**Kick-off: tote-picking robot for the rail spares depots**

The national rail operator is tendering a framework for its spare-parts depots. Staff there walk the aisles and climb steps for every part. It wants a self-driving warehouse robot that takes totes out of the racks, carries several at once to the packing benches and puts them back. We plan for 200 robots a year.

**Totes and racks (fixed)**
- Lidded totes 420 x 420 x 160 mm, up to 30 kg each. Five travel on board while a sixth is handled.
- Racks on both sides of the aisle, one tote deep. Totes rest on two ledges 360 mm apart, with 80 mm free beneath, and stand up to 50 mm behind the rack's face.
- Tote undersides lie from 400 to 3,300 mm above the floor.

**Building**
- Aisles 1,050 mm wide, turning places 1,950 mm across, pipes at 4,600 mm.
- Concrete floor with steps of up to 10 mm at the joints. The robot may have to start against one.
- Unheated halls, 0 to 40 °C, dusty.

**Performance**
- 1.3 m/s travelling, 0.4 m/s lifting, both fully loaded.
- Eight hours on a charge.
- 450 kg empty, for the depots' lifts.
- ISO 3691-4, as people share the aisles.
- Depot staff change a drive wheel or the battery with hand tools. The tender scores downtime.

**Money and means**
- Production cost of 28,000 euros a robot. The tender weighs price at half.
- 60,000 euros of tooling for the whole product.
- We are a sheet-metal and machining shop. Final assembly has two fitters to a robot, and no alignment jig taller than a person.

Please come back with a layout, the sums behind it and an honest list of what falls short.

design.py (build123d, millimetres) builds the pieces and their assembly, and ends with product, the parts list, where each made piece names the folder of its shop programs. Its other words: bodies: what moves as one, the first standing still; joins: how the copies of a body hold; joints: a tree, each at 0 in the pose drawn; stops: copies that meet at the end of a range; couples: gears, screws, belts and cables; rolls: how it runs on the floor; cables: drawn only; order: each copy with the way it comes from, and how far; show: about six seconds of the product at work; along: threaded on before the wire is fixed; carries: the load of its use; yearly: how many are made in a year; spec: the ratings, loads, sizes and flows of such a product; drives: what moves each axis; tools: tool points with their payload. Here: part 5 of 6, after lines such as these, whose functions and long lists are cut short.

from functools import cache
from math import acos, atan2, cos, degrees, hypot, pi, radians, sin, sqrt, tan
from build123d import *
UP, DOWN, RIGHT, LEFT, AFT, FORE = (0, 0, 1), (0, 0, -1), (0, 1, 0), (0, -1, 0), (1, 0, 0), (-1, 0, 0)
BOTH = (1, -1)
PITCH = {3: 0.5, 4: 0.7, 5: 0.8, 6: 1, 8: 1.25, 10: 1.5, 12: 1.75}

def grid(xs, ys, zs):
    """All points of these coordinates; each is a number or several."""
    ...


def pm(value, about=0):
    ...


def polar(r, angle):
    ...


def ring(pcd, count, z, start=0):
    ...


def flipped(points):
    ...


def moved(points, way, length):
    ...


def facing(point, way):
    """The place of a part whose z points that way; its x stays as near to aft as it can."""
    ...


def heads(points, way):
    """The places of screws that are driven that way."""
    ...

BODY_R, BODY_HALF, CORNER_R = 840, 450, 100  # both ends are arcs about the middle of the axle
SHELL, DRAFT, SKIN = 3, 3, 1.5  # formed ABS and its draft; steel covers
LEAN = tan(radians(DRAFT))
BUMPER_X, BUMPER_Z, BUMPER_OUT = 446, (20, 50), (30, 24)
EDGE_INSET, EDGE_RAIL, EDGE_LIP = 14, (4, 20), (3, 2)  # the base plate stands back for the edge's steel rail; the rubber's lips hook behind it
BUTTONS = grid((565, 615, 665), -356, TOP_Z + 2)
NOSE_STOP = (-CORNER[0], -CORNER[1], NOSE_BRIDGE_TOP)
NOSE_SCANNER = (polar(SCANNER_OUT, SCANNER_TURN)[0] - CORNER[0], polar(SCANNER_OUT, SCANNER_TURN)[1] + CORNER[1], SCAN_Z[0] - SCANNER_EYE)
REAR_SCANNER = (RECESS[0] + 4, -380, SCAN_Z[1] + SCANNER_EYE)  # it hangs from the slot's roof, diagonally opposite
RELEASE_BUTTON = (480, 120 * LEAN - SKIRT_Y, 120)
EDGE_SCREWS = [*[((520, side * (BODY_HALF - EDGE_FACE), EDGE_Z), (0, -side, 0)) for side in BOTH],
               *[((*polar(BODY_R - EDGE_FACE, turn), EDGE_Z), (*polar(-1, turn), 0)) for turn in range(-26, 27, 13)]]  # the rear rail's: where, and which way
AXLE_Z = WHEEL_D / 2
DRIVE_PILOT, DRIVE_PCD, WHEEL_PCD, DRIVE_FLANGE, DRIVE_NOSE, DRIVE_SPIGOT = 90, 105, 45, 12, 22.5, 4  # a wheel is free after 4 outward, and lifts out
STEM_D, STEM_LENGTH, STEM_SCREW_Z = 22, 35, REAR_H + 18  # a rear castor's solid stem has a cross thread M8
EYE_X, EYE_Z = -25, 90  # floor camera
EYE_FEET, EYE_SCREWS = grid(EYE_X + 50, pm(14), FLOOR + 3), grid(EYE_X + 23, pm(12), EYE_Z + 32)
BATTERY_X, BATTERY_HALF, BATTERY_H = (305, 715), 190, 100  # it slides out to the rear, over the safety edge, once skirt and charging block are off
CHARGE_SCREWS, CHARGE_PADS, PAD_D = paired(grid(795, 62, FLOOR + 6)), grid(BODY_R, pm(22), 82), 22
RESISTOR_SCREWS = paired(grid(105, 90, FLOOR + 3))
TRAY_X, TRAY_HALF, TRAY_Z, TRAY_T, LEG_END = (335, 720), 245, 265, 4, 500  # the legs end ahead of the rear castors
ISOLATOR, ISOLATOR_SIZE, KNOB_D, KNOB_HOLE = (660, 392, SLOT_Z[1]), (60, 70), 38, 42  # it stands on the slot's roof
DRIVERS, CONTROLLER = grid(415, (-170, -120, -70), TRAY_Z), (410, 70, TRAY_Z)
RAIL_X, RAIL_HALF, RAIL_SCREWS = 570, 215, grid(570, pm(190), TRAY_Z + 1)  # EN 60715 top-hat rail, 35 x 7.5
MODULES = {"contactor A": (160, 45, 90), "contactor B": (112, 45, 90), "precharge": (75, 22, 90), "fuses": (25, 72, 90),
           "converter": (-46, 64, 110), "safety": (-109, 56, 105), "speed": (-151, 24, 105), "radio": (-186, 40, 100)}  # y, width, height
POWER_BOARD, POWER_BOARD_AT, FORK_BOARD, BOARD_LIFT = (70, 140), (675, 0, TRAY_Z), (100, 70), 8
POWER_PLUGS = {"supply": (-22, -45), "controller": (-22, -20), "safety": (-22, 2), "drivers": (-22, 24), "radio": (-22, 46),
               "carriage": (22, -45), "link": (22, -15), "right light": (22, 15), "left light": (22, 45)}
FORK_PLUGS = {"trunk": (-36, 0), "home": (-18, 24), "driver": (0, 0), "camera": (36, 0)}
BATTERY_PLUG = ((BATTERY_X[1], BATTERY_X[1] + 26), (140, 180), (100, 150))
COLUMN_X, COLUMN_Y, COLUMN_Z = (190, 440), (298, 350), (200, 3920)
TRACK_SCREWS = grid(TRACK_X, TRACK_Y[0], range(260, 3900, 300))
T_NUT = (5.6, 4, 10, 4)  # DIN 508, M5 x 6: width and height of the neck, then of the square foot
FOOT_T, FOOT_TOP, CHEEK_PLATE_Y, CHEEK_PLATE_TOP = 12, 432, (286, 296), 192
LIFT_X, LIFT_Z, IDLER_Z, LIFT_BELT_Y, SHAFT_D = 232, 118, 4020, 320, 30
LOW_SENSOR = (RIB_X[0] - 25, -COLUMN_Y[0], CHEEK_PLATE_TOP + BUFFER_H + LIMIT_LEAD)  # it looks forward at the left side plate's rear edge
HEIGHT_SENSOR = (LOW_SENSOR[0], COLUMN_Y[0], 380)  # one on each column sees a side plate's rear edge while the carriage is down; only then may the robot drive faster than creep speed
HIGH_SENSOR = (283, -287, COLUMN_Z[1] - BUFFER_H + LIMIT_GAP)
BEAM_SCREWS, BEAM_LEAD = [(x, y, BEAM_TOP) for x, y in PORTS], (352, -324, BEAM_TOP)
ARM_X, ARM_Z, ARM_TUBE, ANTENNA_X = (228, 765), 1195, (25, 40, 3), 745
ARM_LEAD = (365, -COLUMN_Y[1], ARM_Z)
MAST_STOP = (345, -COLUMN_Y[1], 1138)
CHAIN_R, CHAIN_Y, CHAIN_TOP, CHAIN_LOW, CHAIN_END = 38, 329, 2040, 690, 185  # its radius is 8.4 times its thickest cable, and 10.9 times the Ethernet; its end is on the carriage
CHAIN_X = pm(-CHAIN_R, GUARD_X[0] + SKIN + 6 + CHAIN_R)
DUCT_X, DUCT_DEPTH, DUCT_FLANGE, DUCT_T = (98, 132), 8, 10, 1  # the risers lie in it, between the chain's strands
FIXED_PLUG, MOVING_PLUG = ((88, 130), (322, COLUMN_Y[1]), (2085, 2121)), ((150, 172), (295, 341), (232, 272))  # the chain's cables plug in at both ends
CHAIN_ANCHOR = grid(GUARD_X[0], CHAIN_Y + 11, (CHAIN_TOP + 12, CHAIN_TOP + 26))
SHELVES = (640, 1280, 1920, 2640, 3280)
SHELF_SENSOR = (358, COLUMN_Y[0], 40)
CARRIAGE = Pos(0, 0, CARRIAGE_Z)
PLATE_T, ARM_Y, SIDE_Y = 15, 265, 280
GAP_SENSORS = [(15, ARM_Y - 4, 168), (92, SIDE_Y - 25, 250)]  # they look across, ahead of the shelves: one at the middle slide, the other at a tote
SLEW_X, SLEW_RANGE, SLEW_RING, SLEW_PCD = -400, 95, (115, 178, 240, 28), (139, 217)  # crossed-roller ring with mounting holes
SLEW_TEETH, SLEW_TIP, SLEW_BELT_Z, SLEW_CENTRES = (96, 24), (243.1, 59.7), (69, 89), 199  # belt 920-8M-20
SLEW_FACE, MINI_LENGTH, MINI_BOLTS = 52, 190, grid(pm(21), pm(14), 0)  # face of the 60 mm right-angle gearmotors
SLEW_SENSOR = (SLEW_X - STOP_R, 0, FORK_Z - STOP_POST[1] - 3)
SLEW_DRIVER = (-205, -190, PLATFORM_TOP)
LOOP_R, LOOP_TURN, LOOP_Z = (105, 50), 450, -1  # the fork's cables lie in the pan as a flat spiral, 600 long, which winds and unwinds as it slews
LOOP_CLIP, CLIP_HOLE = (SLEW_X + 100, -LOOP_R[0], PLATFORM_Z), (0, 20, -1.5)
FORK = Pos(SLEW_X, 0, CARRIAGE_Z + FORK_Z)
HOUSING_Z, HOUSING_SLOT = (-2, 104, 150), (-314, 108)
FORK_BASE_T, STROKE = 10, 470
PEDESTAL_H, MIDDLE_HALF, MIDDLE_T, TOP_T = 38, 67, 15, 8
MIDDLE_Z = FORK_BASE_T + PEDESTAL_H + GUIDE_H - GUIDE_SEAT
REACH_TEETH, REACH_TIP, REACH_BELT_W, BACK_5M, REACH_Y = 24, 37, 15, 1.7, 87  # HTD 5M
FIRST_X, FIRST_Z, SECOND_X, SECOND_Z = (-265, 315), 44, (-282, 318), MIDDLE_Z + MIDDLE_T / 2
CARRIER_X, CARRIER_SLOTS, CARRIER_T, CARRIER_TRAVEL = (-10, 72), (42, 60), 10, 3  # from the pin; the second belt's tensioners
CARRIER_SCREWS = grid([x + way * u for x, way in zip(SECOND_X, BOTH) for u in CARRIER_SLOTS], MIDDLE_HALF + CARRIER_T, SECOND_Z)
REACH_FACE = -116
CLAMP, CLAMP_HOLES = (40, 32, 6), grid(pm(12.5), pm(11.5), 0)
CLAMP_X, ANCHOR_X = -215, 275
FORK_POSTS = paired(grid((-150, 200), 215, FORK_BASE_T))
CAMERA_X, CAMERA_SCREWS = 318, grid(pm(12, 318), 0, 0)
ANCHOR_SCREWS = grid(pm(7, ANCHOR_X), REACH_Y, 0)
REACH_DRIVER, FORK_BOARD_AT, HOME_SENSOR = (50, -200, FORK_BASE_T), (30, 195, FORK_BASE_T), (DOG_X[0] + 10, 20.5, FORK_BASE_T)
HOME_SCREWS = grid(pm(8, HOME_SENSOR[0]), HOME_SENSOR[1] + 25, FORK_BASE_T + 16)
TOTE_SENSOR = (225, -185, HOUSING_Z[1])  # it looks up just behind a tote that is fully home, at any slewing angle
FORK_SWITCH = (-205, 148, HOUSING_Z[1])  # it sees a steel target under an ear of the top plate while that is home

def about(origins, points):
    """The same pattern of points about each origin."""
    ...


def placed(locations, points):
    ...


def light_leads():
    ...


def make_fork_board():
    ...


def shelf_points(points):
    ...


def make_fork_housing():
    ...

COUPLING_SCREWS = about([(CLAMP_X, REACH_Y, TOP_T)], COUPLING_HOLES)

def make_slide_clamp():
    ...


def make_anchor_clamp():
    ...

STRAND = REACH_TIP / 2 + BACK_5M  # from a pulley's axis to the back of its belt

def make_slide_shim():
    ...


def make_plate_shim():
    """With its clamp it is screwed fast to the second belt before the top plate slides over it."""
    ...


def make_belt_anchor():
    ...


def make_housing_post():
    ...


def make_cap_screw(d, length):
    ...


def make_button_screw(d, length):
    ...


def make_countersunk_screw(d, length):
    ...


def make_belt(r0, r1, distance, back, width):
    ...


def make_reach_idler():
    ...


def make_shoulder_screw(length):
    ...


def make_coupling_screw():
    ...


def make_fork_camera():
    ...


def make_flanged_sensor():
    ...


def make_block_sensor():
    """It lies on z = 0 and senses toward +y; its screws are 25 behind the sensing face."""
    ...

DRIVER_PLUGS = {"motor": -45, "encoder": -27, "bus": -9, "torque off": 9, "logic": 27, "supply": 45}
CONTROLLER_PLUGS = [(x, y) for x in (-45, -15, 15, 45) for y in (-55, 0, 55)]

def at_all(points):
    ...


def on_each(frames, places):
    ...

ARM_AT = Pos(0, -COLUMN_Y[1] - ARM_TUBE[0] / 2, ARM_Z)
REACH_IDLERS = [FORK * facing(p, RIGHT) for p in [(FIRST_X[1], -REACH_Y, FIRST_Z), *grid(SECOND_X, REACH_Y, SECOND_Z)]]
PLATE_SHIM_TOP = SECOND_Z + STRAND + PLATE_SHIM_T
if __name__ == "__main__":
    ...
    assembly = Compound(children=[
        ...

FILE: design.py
        *[FORK * at * make_cap_screw(6, 20) for at in heads(CARRIER_SCREWS, LEFT)],  # Carrier screw
        *[at * make_shoulder_screw(20) for at in on_each(REACH_IDLERS[1:], [Pos(0, 0, MIDDLE_HALF + CARRIER_T - REACH_Y)])],  # Carrier pin
        *[at * make_reach_idler() for at in REACH_IDLERS],  # Reach idler
        FORK * facing((FIRST_X[0], -REACH_Y, FIRST_Z), RIGHT) * make_belt(REACH_TIP / 2, REACH_TIP / 2, FIRST_X[1] - FIRST_X[0], BACK_5M, REACH_BELT_W),  # First belt-1

        FORK * facing((SECOND_X[0], REACH_Y, SECOND_Z), RIGHT) * make_belt(REACH_TIP / 2, REACH_TIP / 2, SECOND_X[1] - SECOND_X[0], BACK_5M, REACH_BELT_W),  # Second belt-1
        *[FORK * at * make_slide_clamp() for at in at_all([(CLAMP_X, -REACH_Y, FIRST_Z + REACH_TIP / 2), (CLAMP_X, REACH_Y, SECOND_Z + REACH_TIP / 2)])],  # Slide clamp
        FORK * Pos(CLAMP_X, -REACH_Y, FIRST_Z + STRAND) * make_slide_shim(),  # Slide shim-1
        FORK * Pos(CLAMP_X, REACH_Y, SECOND_Z + STRAND) * make_plate_shim(),  # Plate shim-1
        *[FORK * at * make_cap_screw(4, 30) for at in heads(about([(CLAMP_X, -REACH_Y, MIDDLE_Z + MIDDLE_T)], CLAMP_HOLES), DOWN)],  # Slide clamp screw
        *[FORK * at * make_countersunk_screw(4, 16) for at in heads(about([(CLAMP_X, REACH_Y, PLATE_SHIM_TOP)], CLAMP_HOLES), DOWN)],  # Plate clamp screw
        *[FORK * at * make_coupling_screw() for at in at_all([(x, y, PLATE_SHIM_TOP) for x, y, _ in COUPLING_SCREWS])],  # Coupling screw
        FORK * Pos(ANCHOR_X, REACH_Y, FORK_BASE_T) * make_belt_anchor(),  # Belt anchor-1
        *[FORK * at * make_cap_screw(4, 16) for at in heads(moved(ANCHOR_SCREWS, UP, 4.5), UP)],  # Anchor screw
        FORK * facing((ANCHOR_X, REACH_Y, SECOND_Z - REACH_TIP / 2), DOWN) * make_anchor_clamp(),  # Anchor clamp-1
        *[FORK * at * make_cap_screw(4, 16) for at in heads(about([(ANCHOR_X, REACH_Y, SECOND_Z - REACH_TIP / 2 + CLAMP[2])], CLAMP_HOLES), DOWN)],  # Anchor clamp screw
        FORK * Pos(CAMERA_X, 0, FORK_BASE_T) * make_fork_camera(),  # Fork camera-1
        *[FORK * at * make_cap_screw(4, 12) for at in heads(moved(CAMERA_SCREWS, UP, 4.5), UP)],  # Fork camera screw
        FORK * Pos(HOME_SENSOR) * Rot(0, 0, 180) * make_block_sensor(),  # Reach home sensor-1
        *[FORK * at * make_cap_screw(4, 25) for at in heads(HOME_SCREWS, DOWN)],  # Reach home screw
        FORK * Pos(FORK_BOARD_AT) * Pos(0, 0, BOARD_LIFT) * make_fork_board(),  # Fork board-1
        *[FORK * at * make_housing_post() for at in at_all(FORK_POSTS)],  # Housing post
        *[FORK * at * make_cap_screw(5, 20) for at in heads(moved(FORK_POSTS, DOWN, FORK_BASE_T), UP)],  # Housing post screw
        FORK * make_fork_housing(),  # Fork housing-1
        FORK * Pos(TOTE_SENSOR) * make_flanged_sensor(),  # Tote sensor-1
        FORK * Pos(FORK_SWITCH) * make_flanged_sensor(),  # Fork home switch-1
        *[FORK * at * make_button_screw(5, 12) for at in heads([(x, y, HOUSING_Z[1]) for x, y, _ in FORK_POSTS], DOWN)],  # Housing screw
    ])


# ---------------------------------------------------------------- product
def each(name, count, skip=0):
    return [f"{name}-{k + 1}" for k in range(skip, skip + count)]


def made(material, finish):
    return {"material": material, "finish": finish}


def bought(name, grams, finish, threads=(), **more):
    return {"bought": name, "grams": grams, "finish": finish, **({"threads": threads} if threads else {}), **more}


def male(d, start, end, pitch=None):
    return [{"male": True, "d": d, "pitch": pitch or PITCH[d], "from": [0, 0, start], "to": [0, 0, end]}]


def female(d, points, way, depth, pitch=None):
    return [{"male": False, "d": d, "pitch": pitch or PITCH[d], "from": a, "to": b} for a, b in zip(points, moved(points, way, depth))]


def barrel(kind):
    return bought(f"{kind} M12 x 1, 24 V, PNP", 25, "stainless steel", male(12, 0, -32, 1))


def put(copies, way=UP, travel=60):
    return {"put": [copies] if isinstance(copies, str) else copies, "from": way, "travel": travel}


def put_pair(copies, way, travel=60):
    """The right side's copies from that way, the left side's from its mirror image."""
    half = len(copies) // 2
    return [put(copies[:half], way, travel), put(copies[half:], flipped([way])[0], travel)]


def group(name, steps, way=UP, travel=60):
    """Built on the bench, then fitted."""
    return [{"group": name, "steps": steps}, put("@" + name, way, travel)]


def first(copy):
    return {"put": [copy]}


def put_along(copies, *path):
    return {"put": copies, "path": path}


def threaded(*copies):
    return {"put": list(copies), "in_place": "threaded"}  # the endless belts are laid over their pulleys with the tensioner slack


def joined(copies, others, how):
    others = [others] * len(copies) if isinstance(others, str) else others
    return [[a, b, how] for a, b in zip(copies, others)]


def hinge(name, on, at, axis, **more):
    return {"name": name, "type": "hinge", "on": on, "moves": name, "at": tuple(at), "axis": axis, **more}


def slide(name, on, moves, at, axis, travel):
    return {"name": name, "type": "slide", "on": on, "moves": moves, "at": tuple(at), "axis": axis, "range": travel}


def on_fork(*point):
    return placed([FORK], [point])[0]


def on_carriage(*point):
    return placed([CARRIAGE], [point])[0]


BLUE, DARK = "#2760cf paint", "#333336 paint"
STEEL, ZINC_STEEL, COVER_STEEL, SHELF_STEEL = made("mild steel S235", "#262628 paint"), made("mild steel S235", "zinc steel"), made("steel DC01", DARK), made("steel DC01", "#1e1e20 paint")
ALLOY, DARK_ALLOY, SHELL_ABS = made("aluminium 6061-T6", "aluminium"), made("aluminium 6061-T6", DARK), made("ABS", BLUE)
BLUE_SHEET, STRONG_STEEL = made("aluminium 5052-H32", BLUE), made("structural steel S355", STEEL["finish"])
CASTOR, REAR_CASTOR = "low twin-wheel swivel castor 50 mm, 250 kg", "twin-wheel swivel castor 125 mm, polyurethane, 400 kg, with solid stem 22 x 35"
WHEEL = "polyurethane drive wheel 200 x 45"
WHEEL_DRIVE = "planetary servo gearmotor 48 V 750 W 20:1 with 2 N m brake, safety encoder, flange output and lip seal"
LIFT_DRIVE = "right-angle hollow-shaft servo gearmotor 48 V 1 kW 30:1 with 5 N m brake and multi-turn encoder"
SLEW_DRIVE = "right-angle servo gearmotor 48 V 200 W 50:1 with brake and absolute encoder"
REACH_DRIVE = "right-angle servo gearmotor 48 V 200 W 20:1 with brake and encoder"
SLEW_BEARING = "sealed crossed-roller bearing 115 x 240 x 28, inner ring tapped M8"
STOP = "emergency stop button 22 mm, two NC contacts"
MAIN_SWITCH = "battery master switch 80 V 150 A with extended shaft and lockable knob"
SIDES = (("right", 0, RIGHT, LEFT), ("left", 1, LEFT, RIGHT))  # name, index, outward, inward
CASTOR_WHEELS = each("Castor wheel", 2) + each("Rear castor wheel", 2)
RAIL_MODULES = [*each("Contactor", 2), "Precharge relay-1", "Fuse block-1", "Converter-1", "Safety controller-1", "Speed monitor-1", "Radio-1"]


def rocker_steps(side, k, out, inward):
    blocks = [step for j, way in enumerate((RIGHT, LEFT)) for step in group(
        f"{side} pivot {j + 1}", [first(f"Pivot block-{2 * k + j + 1}"), put(f"Rocker bush-{2 * k + j + 1}", flipped([way])[0], 30)], way, 40)]
    return group(f"{side} drive unit", [
        first(f"Rocker-{k + 1}"), put(f"Rocker pin-{k + 1}", out), put([f"Wheel gearmotor-{k + 1}", f"Wheel flange-{k + 1}"], inward), put(each("Gearmotor screw", 6, 6 * k), inward, 290),
        put([f"Wheel hub-{k + 1}", f"Tyre-{k + 1}"], out), put(each("Wheel screw", 6, 6 * k), out), *blocks], UP, 450)


def column_steps(side, k, out, inward):
    count = len(TRACK_SCREWS)
    return group(f"{side} mast half", [
        first(f"{side.title()} column-1"), put(each("Track nut", count, k * count), UP, COLUMN_Z[1] - COLUMN_Z[0]), put(f"Track-{k + 1}", inward), put(each("Track screw", count, k * count), inward),
        put(f"Side track-{k + 1}", UP, COLUMN_Z[1] - COLUMN_Z[0]), put(f"Side track screw with thread lock-{k + 1}", inward), put(f"Nut plate-{k + 1}", DOWN, 240), put(f"Nut plate screw-{k + 1}", out)], UP, 300)


def idler_steps(side, k, out, inward):
    bearing = lambda j: [f"Idler bearing inner-{2 * k + j}", f"Idler bearing outer-{2 * k + j}"]
    return [*group(f"{side} idler", [first(f"Lift idler-{k + 1}"), put(bearing(1), inward), put(f"Bearing spacer-{k + 1}", out), put(bearing(2), out)], out), put(f"Axle washer-{k + 1}", out), put(f"Axle screw-{k + 1}", out)]


def carriage_side_steps(side, k, out, inward):
    return group(f"{side} carriage side", [
        first(f"{side.title()} side plate-1"), put(each("Track roller washer", 4, 4 * k), out), put(each("Track roller", 4, 4 * k), out), put(each("Track roller nut", 4, 4 * k), inward),
        put(each("Side roller", 2, 2 * k), AFT), *[put_along(each(f"Side roller {part}", 2, 2 * k), (-11, 0, 0), (0, 30 * inward[1], 0)) for part in ("washer", "nut")],
        put(f"Guide shoe-{k + 1}", out), put(each("Shoe screw with thread lock", 2, 2 * k), out), put(f"Belt lug-{k + 1}", out), put(each("Lug bolt", 3, 3 * k), inward),
        put(each("Arm dowel", 2, 2 * k), inward), put(f"{side.title()} carriage arm-1", inward), put(each("Arm bolt", 6, 6 * k), inward)], out)


def shelf_steps(k):
    return group(f"shelf {k + 1}", [first(f"Shelf back-{k + 1}"), put(f"Right shelf arm-{k + 1}", RIGHT), put(f"Left shelf arm-{k + 1}", LEFT), put(each("Tote guide", 2, 2 * k))], AFT, 400)


def guard_steps(side, k, out, inward):
    end = ("Fixed chain end-1", "Left fixed chain end-1")[k]
    return group(f"{side} chain guard", [first(f"{side.title()} guard-1"), *[put(duct, inward) for duct in each("Cable duct", 3, 3 * k)], put(end, inward), put(each("Chain anchor screw", 2, 2 * k), FORE),
                                         put(f"Fixed chain connector-{k + 1}", inward), put(each("Fixed connector screw", 2, 2 * k), out)], out)


def scanner_steps(k, way):
    """Its studs carry one nut each when it is set on its plate; the second nuts lock it level."""
    return [*group(f"scanner {k + 1}", [first(f"Scanner-{k + 1}"), put(each("Scanner stud", 3, 3 * k), -Vector(way), 15), put(each("Scanner nut", 3, 6 * k), -Vector(way), 30)], way, 90),
            put(each("Scanner nut", 3, 6 * k + 3), -Vector(way), 20)]


def edge_steps(k, way):
    screws = [put(f"Edge rail screw-{len(EDGE_SCREWS) * k + j + 1}", (-u * way[0], -v * way[0], 0), 20) for j, (_, (u, v, _)) in enumerate(EDGE_SCREWS)]
    return [put(f"Edge rail-{k + 1}", way, 400), *screws, put(f"Safety edge-{k + 1}", way, 420)]


def for_sides(steps):
    return [step for side in SIDES for step in steps(*side)]


FORK_BASE_STEPS = [
    first("Fork base-1"), put(each("Pedestal dowel", 4)), put(["Right pedestal-1", "Left pedestal-1"]), put(each("Guide block", 4)), put(each("Pedestal screw", 16), DOWN), put("Belt anchor-1"), put(each("Anchor screw", 2), DOWN),
    put("Fork camera-1"), put(each("Fork camera screw", 2), DOWN), put(each("Housing post", 4)), put(each("Housing post screw", 4), DOWN), put("Stop post-3", DOWN), put("Stop screw-3"),
    *group("open stop", [first("Angle-2"), put("Buffer-6", FORE)]), put("Idler clevis-1"), put(each("Clevis washer", 4), DOWN), put(each("Clevis screw", 4), DOWN),
    *group("reach drive", [first("Reach bracket-1"), put(["Reach gearmotor-1", "Reach output-1"], LEFT), put(each("Face screw", 4, 4), RIGHT), put("Reach pulley-1", RIGHT), put("Pinion set screw-2", FORE)], UP, 90),
    put([*each("Angle screw", 2, 2), *each("Reach bracket screw", 2)]), put("Reach home sensor-1"), put(each("Reach home screw", 2)), put("Small driver-2"), put(each("Small driver screw", 2, 2)),
    put(each("Standoff", 4, 4)), put("Fork board-1"), put(each("Board screw", 4, 4)), threaded("First belt-1"), put("Reach idler-1", FORE), put("Idler pin-1", LEFT, 45)]
MIDDLE_STEPS = [
    first("Middle slide-1"), put(each("Guide block", 4, 4)), put(each("Block screw", 16), DOWN), put("Plate stop-1"), put(each("Plate stop screw", 2), DOWN), put("Plate buffer-1", AFT, 30), put("Slide dog-1", DOWN), put(each("Dog screw", 2)),
    put(each("Guide rail", 2), DOWN), put(each("Slide rail screw", 22), DOWN), put("Idler carrier-1", RIGHT), put(each("Carrier screw", 2), RIGHT), put("Reach idler-2", RIGHT), put("Carrier pin-1", RIGHT)]
TOP_PLATE_STEPS = [first("Top plate-1"), put(each("Guide rail", 2, 2), DOWN), put(each("Plate rail screw", 22), DOWN), put([*each("Finger", 2), *each("Grip pad", 4)]), put(each("Finger screw", 4)),
                   put("Plate stop-2", DOWN), put(each("Plate dog screw", 2)), put("Home target-1", DOWN), put("Home target screw-1", DOWN)]
CARRIAGE_STEPS = [
    first("Platform-1"), *for_sides(carriage_side_steps), *put_pair(each("Platform bolt", 8), RIGHT), put("Carriage apron-1", FORE), put(each("Apron screw", 2), FORE), put(each("Overhang sensor", 2), LEFT),
    put("Sensor nut-1", RIGHT, 30), put("Sensor nut-2", LEFT, 30), *put_pair(each("Moving chain connector", 2), RIGHT), *put_pair(each("Moving connector screw", 4), LEFT, 30),
    put(["Slewing outer ring-1", "Slewing inner ring-1"]), put(each("Ring screw", 12)), put("Slew pulley-1"), put(each("Stop post", 2)), put(each("Stop screw", 2), DOWN), put(each("Stop pad", 2)), put("Slew home sensor-1"), put("Sensor nut-3"),
    *group("slew drive", [first("Motor saddle-1"), put(["Slew gearmotor-1", "Slew output-1"], DOWN, 90), put(each("Face screw", 4)), put("Slew pinion-1"), put("Pinion set screw-1", LEFT)], UP, 110),
    put(each("Saddle screw", 4)), threaded("Slew belt-1"), put("Small driver-1"), put(each("Small driver screw", 2)),
    *group("fork base", FORK_BASE_STEPS, UP, 100), put([*each("Hub screw", 4), *each("Pedestal bolt", 4)], UP, 110),
    *group("middle slide", MIDDLE_STEPS, FORE, 250), *group("closed stop", [first("Angle-1"), put("Buffer-5", AFT)], FORE), put(each("Angle screw", 2)),
    put("Slide shim-1", AFT, 50), put_along(["Slide clamp-1"], (0, 0, -3), (50, 0, 0)), put(each("Slide clamp screw", 4)),
    threaded("Second belt-1"), put("Anchor clamp-1", RIGHT, 40), put(each("Anchor clamp screw", 4), UP, 20),
    put("Idler carrier-2", RIGHT), put(each("Carrier screw", 2, 2), RIGHT), put("Reach idler-3", RIGHT), put("Carrier pin-2", RIGHT), put("Slide clamp-2", RIGHT, 40), put("Plate shim-1"), put(each("Plate clamp screw", 4)),
    *group("housing", [first("Fork housing-1"), put(["Tote sensor-1", "Fork home switch-1"]), put(["Sensor nut-4", "Sensor nut-11"], DOWN)], UP, 160), put(each("Housing screw", 4)),
    *group("top plate", TOP_PLATE_STEPS, AFT, 680), put(each("Coupling screw", 2)), *group("end stop", [first("End stop-1"), put("Plate buffer-2", FORE, 30)], AFT), put(each("End stop screw", 2), AFT),
    put("Cable clip-1", DOWN), put("Pan screw-1", DOWN), put("Cable pan-1", DOWN), put(each("Pan screw", 4, 1), DOWN)]
TRAY_STEPS = [
    first("Electronics tray-1"), put(each("Hatch post", 4)), put(each("Hatch post screw", 4), DOWN), put([*each("Servo driver", 3), "Controller-1", "Mounting rail-1"]), put([*each("Device screw", 8), *each("Mounting rail screw", 2)]),
    put(RAIL_MODULES), put(each("Standoff", 4)), put("Power board-1"), put(each("Board screw", 4))]
RECESS_STEPS = [first("Slot wall-1"), put("Slot floor-1", DOWN), put("Slot roof-1"), put("Roof grommet-1"), *scanner_steps(1, DOWN), put(["Isolator-1", "Isolator knob-1"]), put(each("Isolator screw", 2), DOWN, 20)]
ORDER = [
    first("Base plate-1"), put([*each("Mast foot", 2), *each("Bearing plate", 2), *each("Nose bridge", 2), *each("Battery guide", 2), *each("Battery runner", 2)]), put(each("Column seat", 2), UP, 260), put(each("Gusset", 4)), put(each("Spar", 2)),
    *group("castor bridge", [first("Castor bridge-1"), put("Trunnion-1", AFT)]),
    *group("castor beam", [first("Castor beam-1"), put("Trunnion bush-1", FORE, 30), put("Trunnion bush-2", AFT, 30)], AFT, 240), put("Trunnion washer-1", AFT), put("Trunnion screw with thread lock-1", AFT),
    *[put([f"Rear castor {part}-{k}" for part in ("plate", "fork", "wheel")], DOWN, 165) for k in (1, 2)], put(each("Rear castor screw", 2), AFT),
    *edge_steps(0, FORE), *edge_steps(1, AFT), put(each("Ledge post", 2)), put(each("Ledge post screw", 2), DOWN), *put_pair(each("Skirt standoff", 4), RIGHT, 20),
    *scanner_steps(0, UP), put(["Stop button-1", "Stop mushroom-1"]), put("Panel nut-1", DOWN, 30), put(each("Buffer", 2, 6)), *for_sides(rocker_steps), put(each("Pivot block screw", 8)),
    *[step for k in (1, 2) for step in group(f"castor seat {k}", [first(f"Castor seat-{k}"), put(f"Buffer-{8 + k}")], AFT, 85)], put(each("Seat screw", 4)),
    *[put([f"Castor {part}-{k}" for part in ("plate", "fork", "wheel")], DOWN, 80) for k in (1, 2)], put(each("Castor screw", 8), DOWN),
    *group("lift drive", [
        first("Lift shaft-1"), put("Gearbox key-1"), put(["Lift gearmotor-1", "Lift output-1"], RIGHT, 420),
        *put_pair([f"{part}-{k}" for k in (1, 2) for part in ("Flange bearing", "Bearing insert")], RIGHT, 110), put(each("Insert set screw", 2), AFT),
        put(each("Pulley key", 2)), *put_pair(each("Lift pulley", 2), RIGHT), put(each("Pulley set screw", 2), DOWN)], UP, 420),
    put(each("Gearbox screw", 4)), *put_pair(each("Bearing bolt", 4), LEFT, 30), put(each("Buffer", 2)),
    *for_sides(column_steps), put(each("Foot shim", 2), UP, 240), *put_pair(each("Foot dowel", 4), RIGHT, 20), *put_pair(each("Foot bolt", 16), RIGHT, 40), put("Lower limit sensor-1", RIGHT), put(each("Lower limit screw", 2), RIGHT),
    *put_pair(each("Height sensor", 2), LEFT), *put_pair(each("Height screw", 4), LEFT),
    *group("carriage", CARRIAGE_STEPS, UP, 2950),
    *group("head", [first("Idler axle-1"), *put_pair(each("Axle yoke", 2), RIGHT, 70), put(each("Jack screw", 2), UP, 80), *for_sides(idler_steps),
                    put("Head beam-1", DOWN), put([*each("Yoke screw", 4), *each("Buffer", 2, 2), "Upper limit sensor-1"], DOWN), put(["Sensor nut-5", "Beam grommet-1"])]), put(each("Beam screw", 6)),
    threaded(*each("Lift belt", 2)), *put_pair(each("Lift clamp", 2), RIGHT), put(each("Lift clamp screw", 16), FORE), put("Head cover-1", UP, 190), put(each("Head screw", 3), AFT),
    *group("floor camera", [first("Camera bracket-1"), put("Floor camera-1", FORE), put(each("Floor camera screw", 2), AFT)], UP, 160), put("Brake resistor-1", UP, 200), put([*each("Camera bracket screw", 2), *each("Resistor screw", 2)]),
    *group("electronics", TRAY_STEPS, UP, 450), put(each("Tray screw", 4)), put("Battery-1", AFT, 580), put(each("Battery screw", 2)), put("Charging contacts-1"), put(each("Contact screw", 2)),
    *group("slot lining", RECESS_STEPS, AFT, 400), put(each("Slot screw", 4)),
    put(["Right liner stay-1", "Left liner stay-1"], UP, 130), put(each("Stay screw", 4)), put(["Right cheek liner-1", "Left cheek liner-1"], UP, 200), *[put_along(each("Liner screw", 4, 4 * k), (0, -120 * side, 0), (0, 0, 400)) for k, side in enumerate(BOTH)],
    *put_pair(["Moving chain end-1", "Left moving chain end-1"], RIGHT), *put_pair(each("Chain lug screw", 4), RIGHT), *for_sides(guard_steps), *put_pair(each("Guard screw", 14), RIGHT),
    *put_pair(["Right side shell-1", "Left side shell-1"], RIGHT, 150), *put_pair(each("Side screw", 4), RIGHT), *put_pair(each("Shoulder screw", 4), (0, LEAN, 1)),
    *group("nose", [first("Front shell-1"), put(each("Light strip", 2))], UP, 180),
    *put_pair(each("Nose screw", 4), RIGHT), put(each("Ledge screw", 2)), put("Deck-1", UP, 90),
    *group("drive cover", [first("Sloped cover-1"), put(each("Clinch nut", 2), DOWN), put("Camera hood-1")], UP, 420), put(each("Deck screw", 6), UP, 150),
    *group("skirt", [first("Rear skirt-1"), put("Push button-4", (0, -1, LEAN)), put("Panel nut-5", (0, 1, -LEAN))], AFT, 420), *put_pair(each("Skirt screw", 4), RIGHT),
    *group("tail", [first("Rear shell-1"), put("Button plate-1"), put(each("Push button", 3)), put(each("Panel nut", 3, 1), DOWN)], UP, 240), put("Rear panel-1"), put([*each("Panel screw", 4), *each("Panel front screw", 2)]),
    *group("tie", [first("Tie tube-1"), *put_pair(each("Tie plate", 2), RIGHT)], AFT, 150), *put_pair(each("Tie screw", 4), LEFT),
    *[step for k in range(len(SHELVES)) for step in shelf_steps(k)], *put_pair(each("Shelf screw", 40), LEFT), put(each("Shelf sensor", 5), LEFT), put(each("Sensor nut", len(SHELVES), 5), LEFT),
    *put_pair(each("Guard cap", 2), RIGHT), *put_pair(each("Cap screw", 4), RIGHT),
    put(["Stop button-2", "Stop mushroom-2", "Column grommet-1"], LEFT), *group("antenna", [first("Antenna arm-1"), put("Antenna-1"), put("Arm plug-1", FORE), put("Arm plug-2", AFT)], LEFT), put(each("Arm screw", 2), LEFT),
    put(each("Tote", 5), UP, 120)]


def cable(d, finish, *way, radius=None):
    """A cable through these corners, each rounded; a body's name among them holds for the corners after it."""
    body, corners = "chassis", []
    for item in way:
        body, corners = (item, corners) if isinstance(item, str) else (body, [*corners, (body, Vector(item))])
    legs = [b - a for (_, a), (_, b) in zip(corners, corners[1:])]
    ways = [leg.normalized() for leg in legs]
    turns = [0, *[tan(radians(u.get_angle(v)) / 2) for u, v in zip(ways, ways[1:])], 0]
    room = [0.99 * leg.length / max(a + b, 0.01) for leg, a, b in zip(legs, turns, turns[1:])]
    through = [(*corners[0], ways[0])]
    for k, (body, at) in enumerate(corners[1:-1]):
        back = min(radius or 4.5 * d, room[k], room[k + 1]) * turns[k + 1]
        through += [(body, at - ways[k] * back, ways[k]), (body, at + ways[k + 1] * back, ways[k + 1])][:2 if back > 0.01 else 1]
    return {"d": d, "finish": finish, "through": [[body, tuple(at), tuple(way)] for body, at, way in [*through, (*corners[-1], ways[-1])]]}


def drop(plug, z):
    """From that height down into a plug."""
    return [(*plug[:2], z), plug]


def jumper(d, finish, a, b, z):
    return cable(d, finish, *drop(a, z)[::-1], *drop(b, z))


def terminal(module, end, along=0):
    y, _, height = MODULES[module]
    return (RAIL_X + 34 * end, y + along, TRAY_Z + height - 22)


def module_top(module, across_rail=0):
    y, _, height = MODULES[module]
    return (RAIL_X + across_rail, y, TRAY_Z + height)


def battery_lead(lane, top):
    """Out of the battery's plug, forward along its side under castor beam and bridge, and up beside the tray to that height."""
    out, y, x = BATTERY_X[1] + 3 + 9 * lane, 207 + 10 * lane, LEG_END + 10 + 10 * lane
    return [(out, BATTERY_PLUG[1][1], 138), (out, y, 138), (x, y, 138), *grid(x, LEAD_Y, (190, top))]


def driver_plug(k, plug, along=0):
    return (DRIVERS[k][0] + DRIVER_PLUGS[plug], DRIVERS[k][1] + along, TRAY_Z + 96)


def daisy_chain(finish, source, plug, z):
    """To the lift's driver, and on to the two wheels'."""
    return [jumper(4, finish, source, driver_plug(2, plug, 6), z), *[jumper(4, finish, driver_plug(k + 1, plug, -6), driver_plug(k, plug, 6), 378) for k in range(2)]]


def controller_plug(k, u=0, v=0):
    return (CONTROLLER[0] + CONTROLLER_PLUGS[k][0] + u, CONTROLLER[1] + CONTROLLER_PLUGS[k][1] + v, TRAY_Z + 63)


def power_plug(name):
    return about([POWER_BOARD_AT], [(*POWER_PLUGS[name], BOARD_LIFT + 1.6)])[0]


def fork_plug(name, z):
    return placed([FORK], drop(about([FORK_BOARD_AT], [(*FORK_PLUGS[name], BOARD_LIFT + 1.6)])[0], z))


def past_post(side, plug, z):
    """Inward behind a hatch post, and down into a plug."""
    return [*grid(500, (side * 245, side * 190), z), *drop(plug, z)]


def along_spar(side, lane, plug, start=-540):
    """Aft outside a spar, over it behind the mast's foot, and up outside a bearing plate's tail."""
    y, z, x, loom = side * 426, 50 + 7 * lane, 446 + 5 * lane, LOOM_Z + 5 * lane
    return [(start, y, z), (x, y, z), (x, y, 119), *grid(x, side * CLIMB_Y, (119, loom)), *past_post(side, plug, loom)]


def down_column(side, x, y, lane, plug):
    """Down a column's rear chamber, out under its seat, and up beside the tray."""
    y, z, turn, loom = side * y, 150 - 6 * lane, 460 + 6 * lane, LOOM_Z + 5 * lane
    return [(x, y, 470), (x, y, z), (turn, y, z), (turn, y, loom), *past_post(side, plug, loom)]


def wheel_cable(k, d, finish, plug, y, x, z, *way):
    return cable(d, finish, f"{SIDES[k][0]} rocker", (53, y, AXLE_Z), "chassis", (x, y, AXLE_Z), (x, y, z), *[(*p, z) for p in way], *drop(plug, z))


def over_arm(side, x):
    """Inward over a carriage arm, under the fork's sweep."""
    return [(x, side * 235, 80), (x, side * 150, 45)]


def into_slew_driver(x, y):
    return [(x, y, 45), (SLEW_DRIVER[0] + 48, y, 45)]


def riser(d, finish, side, lane, plug):
    """Round a mast foot and up a guard's duct to the fixed connector."""
    rise, z, aft = DUCT_X[1] - 8 - 9 * lane, 300 + 8 * lane, 543 + 9 * lane
    return cable(d, finish, *drop(plug, 425)[::-1], *grid(aft, (side * 190, side * 290), 425), (aft, side * 290, z), (aft, side * 425, z), (rise, side * 425, z),
                 *grid(rise, side * (COLUMN_Y[1] - DUCT_DEPTH / 2), (z, FIXED_PLUG[2][0])))


def in_chain(d, finish, y, top, end):
    """Down from the guard, round the energy chain's loop and up to the carriage."""
    x0, x1 = CHAIN_X
    return cable(d, finish, *grid(x0, y, (top, CHAIN_LOW)), "carriage", (x1, y, CHAIN_LOW), on_carriage(x1, y, end), radius=CHAIN_R)


def along_arm(d, finish, side, lane, turn, *onward):
    """From the moving connector along a carriage arm as far as x = turn."""
    y, high, x, low = side * (SIDE_Y + PLATE_T + 4.5), MOVING_PLUG[2][0] + 8 + 11 * lane, 128 - 8 * lane, 105 + 8 * lane
    return cable(d, finish, "carriage", *placed([CARRIAGE], [(MOVING_PLUG[0][0], y, high), *grid(x, y, (high, low)), (-40, y, low), (turn, y, 80)]), *onward)


def under_platform(y, x, out, up):
    """From the slewing driver down through the platform's window, and round behind the pan."""
    front = SLEW_DRIVER[0] - 48
    return placed([CARRIAGE], [(front, y, 46), *grid(front - 75, y, (46, LOOP_Z + up)), *grid(x, (y, -LOOP_R[0] - out), LOOP_Z + up)])


def slew_loop(out, up):
    """One of the five cables of the spiral, from the clip to a pedestal's notch; out and up are its place in the bundle."""
    (r0, r1), z, steps = LOOP_R, LOOP_Z + up, 20
    spiral = [polar(r0 + out + (r1 - r0) * k / steps, -90 - LOOP_TURN * k / steps) for k in range(steps + 1)]
    turns = [(LOOP_CLIP[0] - SLEW_X, -r0 - out), *spiral, (-r1 - out, 45 + out), (out, 45 + out), (out, up)]
    return [*placed([CARRIAGE], [(SLEW_X + x, y, z) for x, y in turns]), "fork", *placed([FORK], grid(out, up, (-30, NOTCH_Z)))]


LOOM_Z, LEAD_Y = 392, TRAY_HALF + 9  # the loom lies above the drivers, under the rear panel; the battery's leads rise beside the tray
CLIMB_Y = CHEEK_PLATE_Y[1] + 9  # the leads from the chassis' rim rise outside the bearing plates' tails
BUNDLE, NOTCH_Z, CROSSING_Z = 3.5, FORK_BASE_T + 3.5, 53  # a cable's offset in the spiral's bundle; in the fork, cables pass under the pedestals, or over them between the guide blocks
PLUS, POWER, SIGNAL, LEAD, SAFETY, ENCODER, ETHERNET = "red plastic", "#e06a10 plastic", "grey plastic", "black rubber", "yellow plastic", "green plastic", "#1f8a8a plastic"
# Rails:  48 V from the 50.4 V battery through its 100 A fuse, its plug and the main switch. At the fuse block a permanent way feeds the converter, 10 A; behind both contactors lie each wheel, 30 A,
#         the lift, 40 A, and the carriage, 15 A. On a reset contactor A closes first, the precharge relay fills the drivers through 22 ohm across contactor B, and then B closes.
#         24 V 10 A from the converter through the power board's fuses: controller 3 A, safety controller 3 A, the three drivers' logic and brakes 4 A, radio 1 A, carriage 3 A, light strips 1 A.
#         The fork board fuses its share at 2 A. The braking resistor hangs on the lift's driver. The charging contacts go to the battery's charge port, dead until it sees a charger.
# Wires:  single cores of 16 mm2 (8 across) for battery, main switch, contactors and charging, of 10 mm2 (6.5) for the permanent way, and of 6 mm2 (5), plus and minus, for each driver.
#         Every other cable is multicore and carries its own return; those of 6.5 are 2 x 1.5 mm2. Plugs and cable ties are left off
# Motors: right and left wheel (19 A, 57 A peak; 4 x 2.5 mm2) on drivers 2 and 1, lift (25 A, 75 A peak; 4 x 4 mm2) on driver 3; slew and reach (5 A, limited to 6 A; 4 x 0.5 mm2) on the small drivers.
#         Each has a power cable, which also carries its brake's pair from the driver's brake output, and an encoder cable.
# Safety: both stop buttons, both scanners, both safety edges, both height sensors and the two-channel fork home switch go to the safety controller. Each wheel's safety encoder is tapped at its driver's plug for the speed monitor,
#         which gives it safe speed and direction: it switches the scanners' fields by them, and holds the robot to 0.15 m/s while the fork is out, the carriage is up or a field is muted.
#         A stop is a monitored ramp of 1.2 m/s2; then it drops the two contactors, and every driver's safe torque off by two channels in cables of their own. A safety edge does so at once, and the brakes give 800 N.
#         The release button goes straight to the wheel drivers' release inputs, which open the brakes from the 24 V while the contactors are open.
# Inputs: floor camera, five shelf sensors, both lift limits, three push buttons and the battery's BMS go to the controller, and so does the fork camera, by Ethernet; slewing home and both overhang sensors
#         to the slewing driver; tote sensor to the reach driver; reach home sensor to the fork board. There is no fan.
# Chains: continuous-flex cables, plugged at both ends. The right one carries 48 V in two single cores of 1.5 mm2 (3 across), and 24 V with CAN (4.5); the left one single-pair Ethernet (3.5), safe torque off (4) and fork home (3).
CABLES = [
    # supply
    cable(8, PLUS, *battery_lead(2, 275), *grid(ISOLATOR[0] - 12, (LEAD_Y, ISOLATOR[1] - ISOLATOR_SIZE[0] / 2), 275)),
    cable(8, LEAD, *battery_lead(1, 285), (RAIL_X + 34, LEAD_Y, 415), *drop(terminal("fuses", 1), 415)),
    cable(8, PLUS, *grid(ISOLATOR[0] + 12, (ISOLATOR[1] - ISOLATOR_SIZE[0] / 2, 320), 275), *grid(ISOLATOR[0] + 12, (320, 168), 400), *drop(terminal("contactor A", 1, 8), 400)),
    *[cable(8, finish, (CHARGE_SCREWS[0][0] - 18, y, z), (BATTERY_X[1], y, z)) for finish, (_, y, z) in zip((PLUS, LEAD), CHARGE_PADS)],
    jumper(8, PLUS, terminal("contactor A", -1, 8), terminal("contactor B", -1, -6), 375), jumper(8, PLUS, terminal("contactor B", 1, 10), terminal("fuses", 1, 28), 375),
    *[jumper(3, PLUS, terminal("contactor B", end, -18), terminal("precharge", end, -6), 350) for end in BOTH], jumper(6.5, PLUS, terminal("contactor A", 1, -14), terminal("fuses", 1, 14), 390),
    jumper(6.5, POWER, terminal("fuses", 1, -14), terminal("converter", 1, 14), 380), jumper(6.5, LEAD, terminal("converter", 1, -16), power_plug("supply"), 380),
    *[jumper(5, finish, terminal("fuses", -1, 4 - 14 * k + 7 * pole), driver_plug(k, "supply", 6 * pole - 10), 416 - 12 * k + 5 * pole) for k in range(3) for pole, finish in enumerate((PLUS, LEAD))],
    jumper(4, LEAD, power_plug("controller"), controller_plug(10), 402), jumper(4, LEAD, power_plug("safety"), terminal("safety", 1, 22), 394), jumper(4, LEAD, power_plug("radio"), terminal("radio", 1), 400),
    *daisy_chain(LEAD, power_plug("drivers"), "logic", 408),
    cable(6.5, LEAD, *grid((RESISTOR_SCREWS[0][0] + 20, 160), -63, 54), (160, -63, 422), *drop(driver_plug(2, "supply", 7), 422)),
    # drives
    wheel_cable(0, 12, POWER, driver_plug(1, "motor", 6), 140, 140, 410, (140, -114)), wheel_cable(0, 5, ENCODER, driver_plug(1, "encoder", -10), 80, 175, 390, (175, -136)),

    wheel_cable(1, 12, POWER, driver_plug(0, "motor", 6), -140, 140, 405), wheel_cable(1, 5, ENCODER, driver_plug(0, "encoder", -10), -80, 140, 383, (300, -186)),
    cable(13, POWER, *grid((LIFT_X + 53, 326), 0, 323), (326, 0, 404), *drop(driver_plug(2, "motor"), 404)),
    cable(5, ENCODER, *grid((LIFT_X + 53, 303), 0, 383), (303, -95, 383), *drop(driver_plug(2, "encoder", -10), 383)),
    *daisy_chain(SIGNAL, controller_plug(6), "bus", 385),
    # stop circuit
    *[jumper(3, LEAD, module_top("safety", x), module_top(name, x), 386) for name, x in (("contactor A", -10), ("contactor B", 0), ("precharge", 10))],
    *daisy_chain(SAFETY, terminal("safety", -1, 22), "torque off", 384), jumper(4, SIGNAL, terminal("safety", -1, 14), controller_plug(9), 372),
    *[jumper(5, ENCODER, driver_plug(k, "encoder", 8), terminal("speed", -1, 12 * k - 6), 398) for k in range(2)], jumper(4, SAFETY, module_top("speed"), module_top("safety", 18), 390),
    cable(4, SAFETY, *about([(*NOSE_STOP[:2], 106)], [(8.5, -7, 0), (52, -42, 0)]), (-570, -420, 90), *along_spar(-1, 3, terminal("safety", -1, -1))),
    cable(4, SAFETY, (MAST_STOP[0], -322, MAST_STOP[2]), (MAST_STOP[0], -308.5, MAST_STOP[2]), (MAST_STOP[0], -308.5, 560), *down_column(-1, 346, 320, 0, terminal("safety", -1, -8))),
    cable(5, SIGNAL, NOSE_SCANNER, (*NOSE_SCANNER[:2], 106), (-650, 354, 106), (-602, 394, 106), (-570, 420, 90), *along_spar(1, 3, terminal("safety", -1, 6))),
    jumper(5, SIGNAL, REAR_SCANNER, terminal("safety", 1, -10), 372),
    *[cable(3.5, LEAD, (x + 33, side * (y - 12), z), *grid(x + 66, side * (y - 12), (z, 432)), *past_post(side, terminal("safety", side, along), 432))
      for side, along in zip(BOTH, (-3, -15)) for x, y, z in [HEIGHT_SENSOR]],
    *[cable(3, LEAD, (end * (BUMPER_X + 50), BODY_HALF - EDGE_INSET - EDGE_LIP[0] - 1, BUMPER_Z[1] - 2.5), *along_spar(1, k, terminal("safety", 1 - 2 * k, -21), end * (BUMPER_X + 32))) for k, end in enumerate(BOTH)],
    cable(3, LEAD, *[(RELEASE_BUTTON[0], y, RELEASE_BUTTON[2]) for y in (RELEASE_BUTTON[1] + 32, -CLIMB_Y)], (RELEASE_BUTTON[0], -CLIMB_Y, 376), (495, -190, 376), *drop(driver_plug(0, "logic", -6), 376)),
    # sensors, lights, buttons and radio
    cable(5, SIGNAL, (EYE_SCREWS[0][0] - 3, 0, EYE_Z + 52), (150, 0, EYE_Z + 52), (150, 62, EYE_Z + 52), (150, 62, 380), *drop(controller_plug(1), 380)),
    cable(4, SIGNAL, *battery_lead(0, 295), (570, LEAD_Y, 385), *drop(controller_plug(11), 385)),
    *[cable(3.5, LEAD, (x, y + 24, z), (x, 339, z), (x, 339, z - 50), (336 + 7 * k, 339, z - 120), (336 + 7 * k, 339, 540), *down_column(1, 346 + 5 * k, 324, k, controller_plug(8, 4 * (k % 3) - 4, 6 * (k // 3) - 3)))
      for k, (x, y, z) in enumerate(shelf_points([SHELF_SENSOR]))],
    cable(3.5, LEAD, *drop(moved([HIGH_SENSOR], UP, 32)[0], 3970)[::-1], *grid(*BEAM_LEAD[:2], (3970, 3880)), (363, -316, 3800), *down_column(-1, 363, 316, 1, controller_plug(3, 3))),
    cable(3.5, LEAD, *grid((LOW_SENSOR[0] + 33, 360), LOW_SENSOR[1] + 8, LOW_SENSOR[2]), (360, LOW_SENSOR[1] + 8, 429), *drop(controller_plug(3, -3), 429)),
    *[cable(3, LEAD, (x, y, z), (x, y, 57), (-735, side * 360, 57), (-706, side * 417, 57), *along_spar(side, 2, power_plug(f"{name} light"), -670))
      for (x, y, z), side, name in zip(light_leads(), BOTH, ("right", "left"))],
    jumper(3, SIGNAL, controller_plug(7), power_plug("link"), 414),
    *[cable(3, LEAD, (x, y, z - 32), (x, y, 380 + 4 * k), (x, -190, 380 + 4 * k), (490, -190, 380 + 4 * k), *drop(controller_plug(4, 4 * k - 4), 380 + 4 * k)) for k, (x, y, z) in enumerate(BUTTONS)],
    jumper(5, ETHERNET, terminal("radio", -1, 10), controller_plug(0), 410),
    cable(3, LEAD, *[(ANTENNA_X, ARM_AT.position.Y, ARM_Z + z) for z in (12, 0)], (ARM_LEAD[0], ARM_AT.position.Y, ARM_Z), (ARM_LEAD[0], -327, ARM_Z), (ARM_LEAD[0], -327, 560),
          *down_column(-1, 356, 326, 2, terminal("radio", -1, -10))),
    # to the carriage; the energy chains fold as the carriage moves and are drawn like cables
    riser(6.5, POWER, 1, 0, terminal("fuses", -1, 26)), riser(5.5, SIGNAL, 1, 1, power_plug("carriage")),
    riser(5, ETHERNET, -1, 0, controller_plug(2)), riser(4, SAFETY, -1, 1, terminal("safety", 1, 4)), riser(3, SAFETY, -1, 2, terminal("safety", 1, 12)),
    *[in_chain(10, "black plastic", y, CHAIN_TOP - 20, CHAIN_END - 20) for y in (*pm(4.5, CHAIN_Y), *pm(4.5, -CHAIN_Y))],
    *[in_chain(d, finish, side * (CHAIN_Y + 4.8 * lane), FIXED_PLUG[2][0], MOVING_PLUG[2][0])
      for side, cores in zip(BOTH, (((3, PLUS), (4.5, SIGNAL), (3, LEAD)), ((3.5, ETHERNET), (4, SAFETY), (3, SAFETY)))) for lane, (d, finish) in enumerate(cores, -1)],
    along_arm(6.5, POWER, 1, 0, -100, *placed([CARRIAGE], [*over_arm(1, -100), *into_slew_driver(-100, -185)])),
    along_arm(5.5, SIGNAL, 1, 1, -108, *placed([CARRIAGE], [*over_arm(1, -108), *into_slew_driver(-108, -175)])),
    along_arm(5, ETHERNET, -1, 0, -98, *placed([CARRIAGE], [(-98, -235, 80), *grid(-98, (-235, BUNDLE - LOOP_R[0]), LOOP_Z + BUNDLE)]), *slew_loop(-BUNDLE, BUNDLE),
              *placed([FORK], [*grid((-BUNDLE, 251), 135, NOTCH_Z), *grid(251, (135, 4), CROSSING_Z), *grid((288, CAMERA_X - 20), 4, 40)])),
    along_arm(4, SAFETY, -1, 1, -108, *placed([CARRIAGE], [(-108, -245, 80), *into_slew_driver(-108, -210)])),
    along_arm(3, SAFETY, -1, 2, -116, *placed([CARRIAGE], [(-116, -250, 80), *grid(-116, (-250, -LOOP_R[0]), LOOP_Z)]), *slew_loop(0, 0),
              *placed([FORK], [*grid(-8, (12, 75), NOTCH_Z), (-40, 120, 26), *drop(moved([FORK_SWITCH], DOWN, 32)[0], 26)])),
    *[cable(d, finish, "carriage", *placed([CARRIAGE], [(x, 200, 21), (x, 220, 21), (x, 220, 62), (-150 + 8 * k, 150, 62), (-150 + 8 * k, -60, 62), (x, -120, 45), (x, SLEW_DRIVER[1] + 35, 45)]))
      for k, (d, finish, x) in enumerate(zip((6, 5), (POWER, ENCODER), pm(-13, SLEW_X + SLEW_CENTRES)))],
    *[cable(3.5, LEAD, "carriage", *placed([CARRIAGE], [(x, y + 32, z), *grid(x, out, (z, 130 + 6 * k)), (-35, out, 130 + 6 * k), (turn, out, 80), *over_arm(1, turn), *into_slew_driver(turn, 6 * k - 166)]))
      for k, ((x, y, z), out, turn) in enumerate(zip(GAP_SENSORS, (305, 300), (-115, -120)))],
    cable(3.5, LEAD, "carriage", *placed([CARRIAGE], [*drop(moved([SLEW_SENSOR], DOWN, 32)[0], -1)[::-1], (-548, -196, -1), (-500, -196, -1), (-440, -196, 46), (SLEW_DRIVER[0] - 48, -196, 46)])),
    # to the fork; the spiral is drawn as it lies with the fork straight
    cable(6.5, POWER, "carriage", *under_platform(-213, -236, BUNDLE, -BUNDLE), *slew_loop(BUNDLE, -BUNDLE), *placed([FORK], [(BUNDLE, -115, NOTCH_Z), (24, -140, 22), (24, REACH_DRIVER[1] + 35, 22)])),
    cable(4, SAFETY, "carriage", *under_platform(-221, -228, -BUNDLE, -BUNDLE), *slew_loop(-BUNDLE, -BUNDLE), *placed([FORK], [(-BUNDLE, -120, NOTCH_Z), (12, REACH_DRIVER[1] + 35, 22)])),
    cable(5.5, SIGNAL, "carriage", *under_platform(-204, -244, BUNDLE, BUNDLE), *slew_loop(BUNDLE, BUNDLE), *placed([FORK], [(BUNDLE, 112, NOTCH_Z), (-6, 150, 55)]), *fork_plug("trunk", 55)),
    # in the fork
    cable(4, SIGNAL, "fork", *placed([FORK], [(70, REACH_DRIVER[1] + 35, 30), (70, -130, 30), (120, -125, CROSSING_Z), *grid(240, (-125, 150), CROSSING_Z)]), *fork_plug("driver", CROSSING_Z)),
    *[cable(d, finish, "fork", *placed([FORK], [(FIRST_X[0] + MINI_LENGTH + 10, REACH_FACE - 31, z), (-50, REACH_FACE - 31, z), (-16, y, 30), (REACH_DRIVER[0] - 48, y, 30)]))
      for d, finish, y, z in ((6, POWER, -188, FIRST_Z + 13), (5, ENCODER, -175, FIRST_Z - 13))],
    cable(3.5, LEAD, "fork", *placed([FORK], [(HOME_SENSOR[0], HOME_SENSOR[1] + 33, 18), (HOME_SENSOR[0], 130, 18), (-130, 130, 18), (-60, 200, 45)]), *fork_plug("home", 45)),
    cable(3.5, LEAD, "fork", *placed([FORK], [*drop(moved([TOTE_SENSOR], DOWN, 32)[0], 30)[::-1], (REACH_DRIVER[0] + 48, TOTE_SENSOR[1], 30)])),
    cable(4, LEAD, "fork", *placed([FORK], [*grid((CAMERA_X - 20, 285), -6, 38), *grid(245.5, (-6, 185), CROSSING_Z)]), *fork_plug("camera", CROSSING_Z)),
]

PIECES = {
    # welded frame
    "Base plate": STEEL,
    "Spar": STEEL,
    "Mast foot": STEEL,
    "Gusset": STEEL,
    "Bearing plate": STEEL,
    "Column seat": STEEL,
    "Castor bridge": STRONG_STEEL,
    "Trunnion": STRONG_STEEL,
    "Nose bridge": STEEL,
    "Battery guide": STEEL,
    "Battery runner": STEEL,
    # running gear
    "Castor plate": bought(CASTOR, 200, "zinc steel"),
    "Castor fork": bought(CASTOR, 300, "zinc steel"),
    "Castor wheel": bought(CASTOR, 200, "dark grey plastic"),
    "Castor screw": {"bought": "ISO4762 M6x12"},
    "Castor seat": ZINC_STEEL,
    "Seat screw": {"bought": "ISO4762 M8x25"},
    "Castor beam": ALLOY,
    "Trunnion bush": bought("flanged wrapped plain bush ISO 3547, PTFE-lined, 30 x 34 x 16", 30, "steel"),
    "Trunnion washer": bought("washer ISO 7094 M12, 13.5 x 44 x 4", 43, "zinc steel"),
    "Trunnion screw with thread lock": {"bought": "ISO4762 M12x20"},
    "Rear castor plate": bought(REAR_CASTOR, 280, "zinc steel", female(8, [(STEM_D / 2, 0, STEM_SCREW_Z)], FORE, STEM_D)),
    "Rear castor fork": bought(REAR_CASTOR, 950, "zinc steel"),
    "Rear castor wheel": bought(REAR_CASTOR, 1300, "dark grey plastic"),
    "Rear castor screw": {"bought": "ISO4762 M8x25"},
    "Rocker": made("structural steel S355", "zinc steel"),
    "Rocker pin": made("steel C45", "blackened steel"),
    "Pivot block": ALLOY,
    "Rocker bush": made("phosphor bronze", "bronze"),
    "Pivot block screw": {"bought": "ISO4762 M8x40"},
    "Wheel gearmotor": bought(WHEEL_DRIVE, 5800, "black paint"),
    "Wheel flange": bought(WHEEL_DRIVE, 900, "steel", female(8, ring(WHEEL_PCD, 6, DRIVE_NOSE), DOWN, 16)),
    "Gearmotor screw": {"bought": "ISO4762 M6x25"},
    "Wheel hub": bought(WHEEL, 1300, "aluminium"),
    "Tyre": bought(WHEEL, 470, "dark grey plastic"),
    "Wheel screw": {"bought": "ISO4762 M8x25"},
    # lift drive
    "Lift gearmotor": bought(LIFT_DRIVE, 10500, "black paint"),
    "Lift output": bought(LIFT_DRIVE, 1500, "steel"),
    "Gearbox screw": {"bought": "ISO4762 M8x20"},
    "Lift shaft": made("steel C45", "steel"),
    "Gearbox key": bought("parallel key DIN 6885 A 8 x 7 x 80", 35, "steel"),
    "Pulley key": bought("parallel key DIN 6885 A 8 x 7 x 36", 15, "steel"),
    "Flange bearing": bought("oval flange bearing unit FYTB 30 TF, sealed", 600, "dark grey paint"),
    "Bearing insert": bought("oval flange bearing unit FYTB 30 TF, sealed", 320, "steel", female(6, [(15, 0, 36.5)], AFT, 7)),
    "Insert set screw": {"bought": "ISO4026 M6x8"},
    "Bearing bolt": {"bought": "ISO4762 M10x25"},
    "Lift pulley": bought("toothed pulley 44-8M-30, flanged, keyed bore 30", 900, "aluminium", female(6, [(-15, 0, -26)], FORE, 10)),
    "Pulley set screw": {"bought": "ISO4026 M6x10"},
    "Lift belt": bought("toothed belt HTD 8M-30, polyurethane with steel cords, open, 8152 long", 1500, "black rubber", material="TPU"),
    "Buffer": bought("rubber buffer 20 x 20 with M6 stud", 15, "black rubber", male(6, 0, -10)),
    "Lower limit sensor": bought("photoelectric block sensor with background suppression 24 V, PNP", 40, "#d9a514 plastic"),
    "Lower limit screw": {"bought": "ISO4762 M4x25"},
    "Height sensor": bought("photoelectric block sensor with background suppression 24 V, PNP", 40, "#d9a514 plastic"),
    "Height screw": {"bought": "ISO4762 M4x25"},
    "Upper limit sensor": barrel("photoelectric sensor with background suppression"),
    # mast
    "Right column": made("aluminium 6063-T6", DARK),
    "Left column": made("aluminium 6063-T6", DARK),
    "Track": made("steel C45", "#4a4b4e steel"),
    "Side track": made("spring steel", "#4a4b4e steel"),
    "Side track screw with thread lock": {"bought": "ISO7380 M3x6"},
    "Track screw": {"bought": "ISO10642 M5x30"},
    "Track nut": bought("T-slot nut DIN 508 M5 x 6", 4, "blackened steel", female(5, [(0, 0, T_NUT[1])], DOWN, T_NUT[1] + T_NUT[3])),
    "Nut plate": made("mild steel S235", "zinc steel"),
    "Nut plate screw": {"bought": "ISO10642 M5x16"},
    "Foot shim": made("steel DC01", "zinc steel"),
    "Foot dowel": {"bought": "ISO2338 10x18"},
    "Foot bolt": {"bought": "ISO4762 M12x30"},
    "Tie tube": STEEL,
    "Tie plate": STEEL,
    "Tie screw": {"bought": "ISO4762 M8x25"},
    "Head beam": STEEL,
    "Beam grommet": bought("cable grommet for a 14 hole", 2, "black rubber", material="rubber EPDM"),
    "Beam screw": {"bought": "ISO4762 M8x25"},
    "Axle yoke": DARK_ALLOY,
    "Yoke screw": {"bought": "ISO4762 M8x25"},
    "Idler axle": made("steel C45", "blackened steel"),
    "Jack screw": {"bought": "ISO4017 M10x70"},
    "Lift idler": made("aluminium 6061-T6", "black anodised aluminium"),
    "Idler bearing inner": {"bought": "BEARING 6005"},
    "Idler bearing outer": {"bought": "BEARING 6005"},
    "Bearing spacer": made("free-cutting steel 11SMnPb30", "zinc steel"),
    "Axle washer": made("free-cutting steel 11SMnPb30", "zinc steel"),
    "Axle screw": {"bought": "ISO4762 M8x16"},
    "Head cover": COVER_STEEL,
    "Head screw": {"bought": "ISO7380 M4x10"},
    "Right guard": made("steel DC01", BLUE),
    "Left guard": made("steel DC01", BLUE),
    "Cable duct": made("steel DC01", BLUE),
    "Guard screw": {"bought": "ISO7380 M4x8", "finish": "zinc steel"},
    "Guard cap": made("acetal (POM)", "#2b2b2d plastic"),
    "Cap screw": {"bought": "ISO4762 M4x16", "finish": "zinc steel"},
    "Fixed chain end": bought("fixed end bracket of energy chain 7 x 15 R38, with strain relief and brass thread inserts", 6, "black plastic", female(4, moved(CHAIN_ANCHOR, AFT, SKIN), AFT, 4.5), material="PA6-GF30"),
    "Left fixed chain end": bought("fixed end bracket of energy chain 7 x 15 R38, other hand, with strain relief and brass thread inserts", 6, "black plastic", female(4, flipped(moved(CHAIN_ANCHOR, AFT, SKIN)), AFT, 4.5), material="PA6-GF30"),
    "Chain anchor screw": {"bought": "ISO7380 M4x6"},
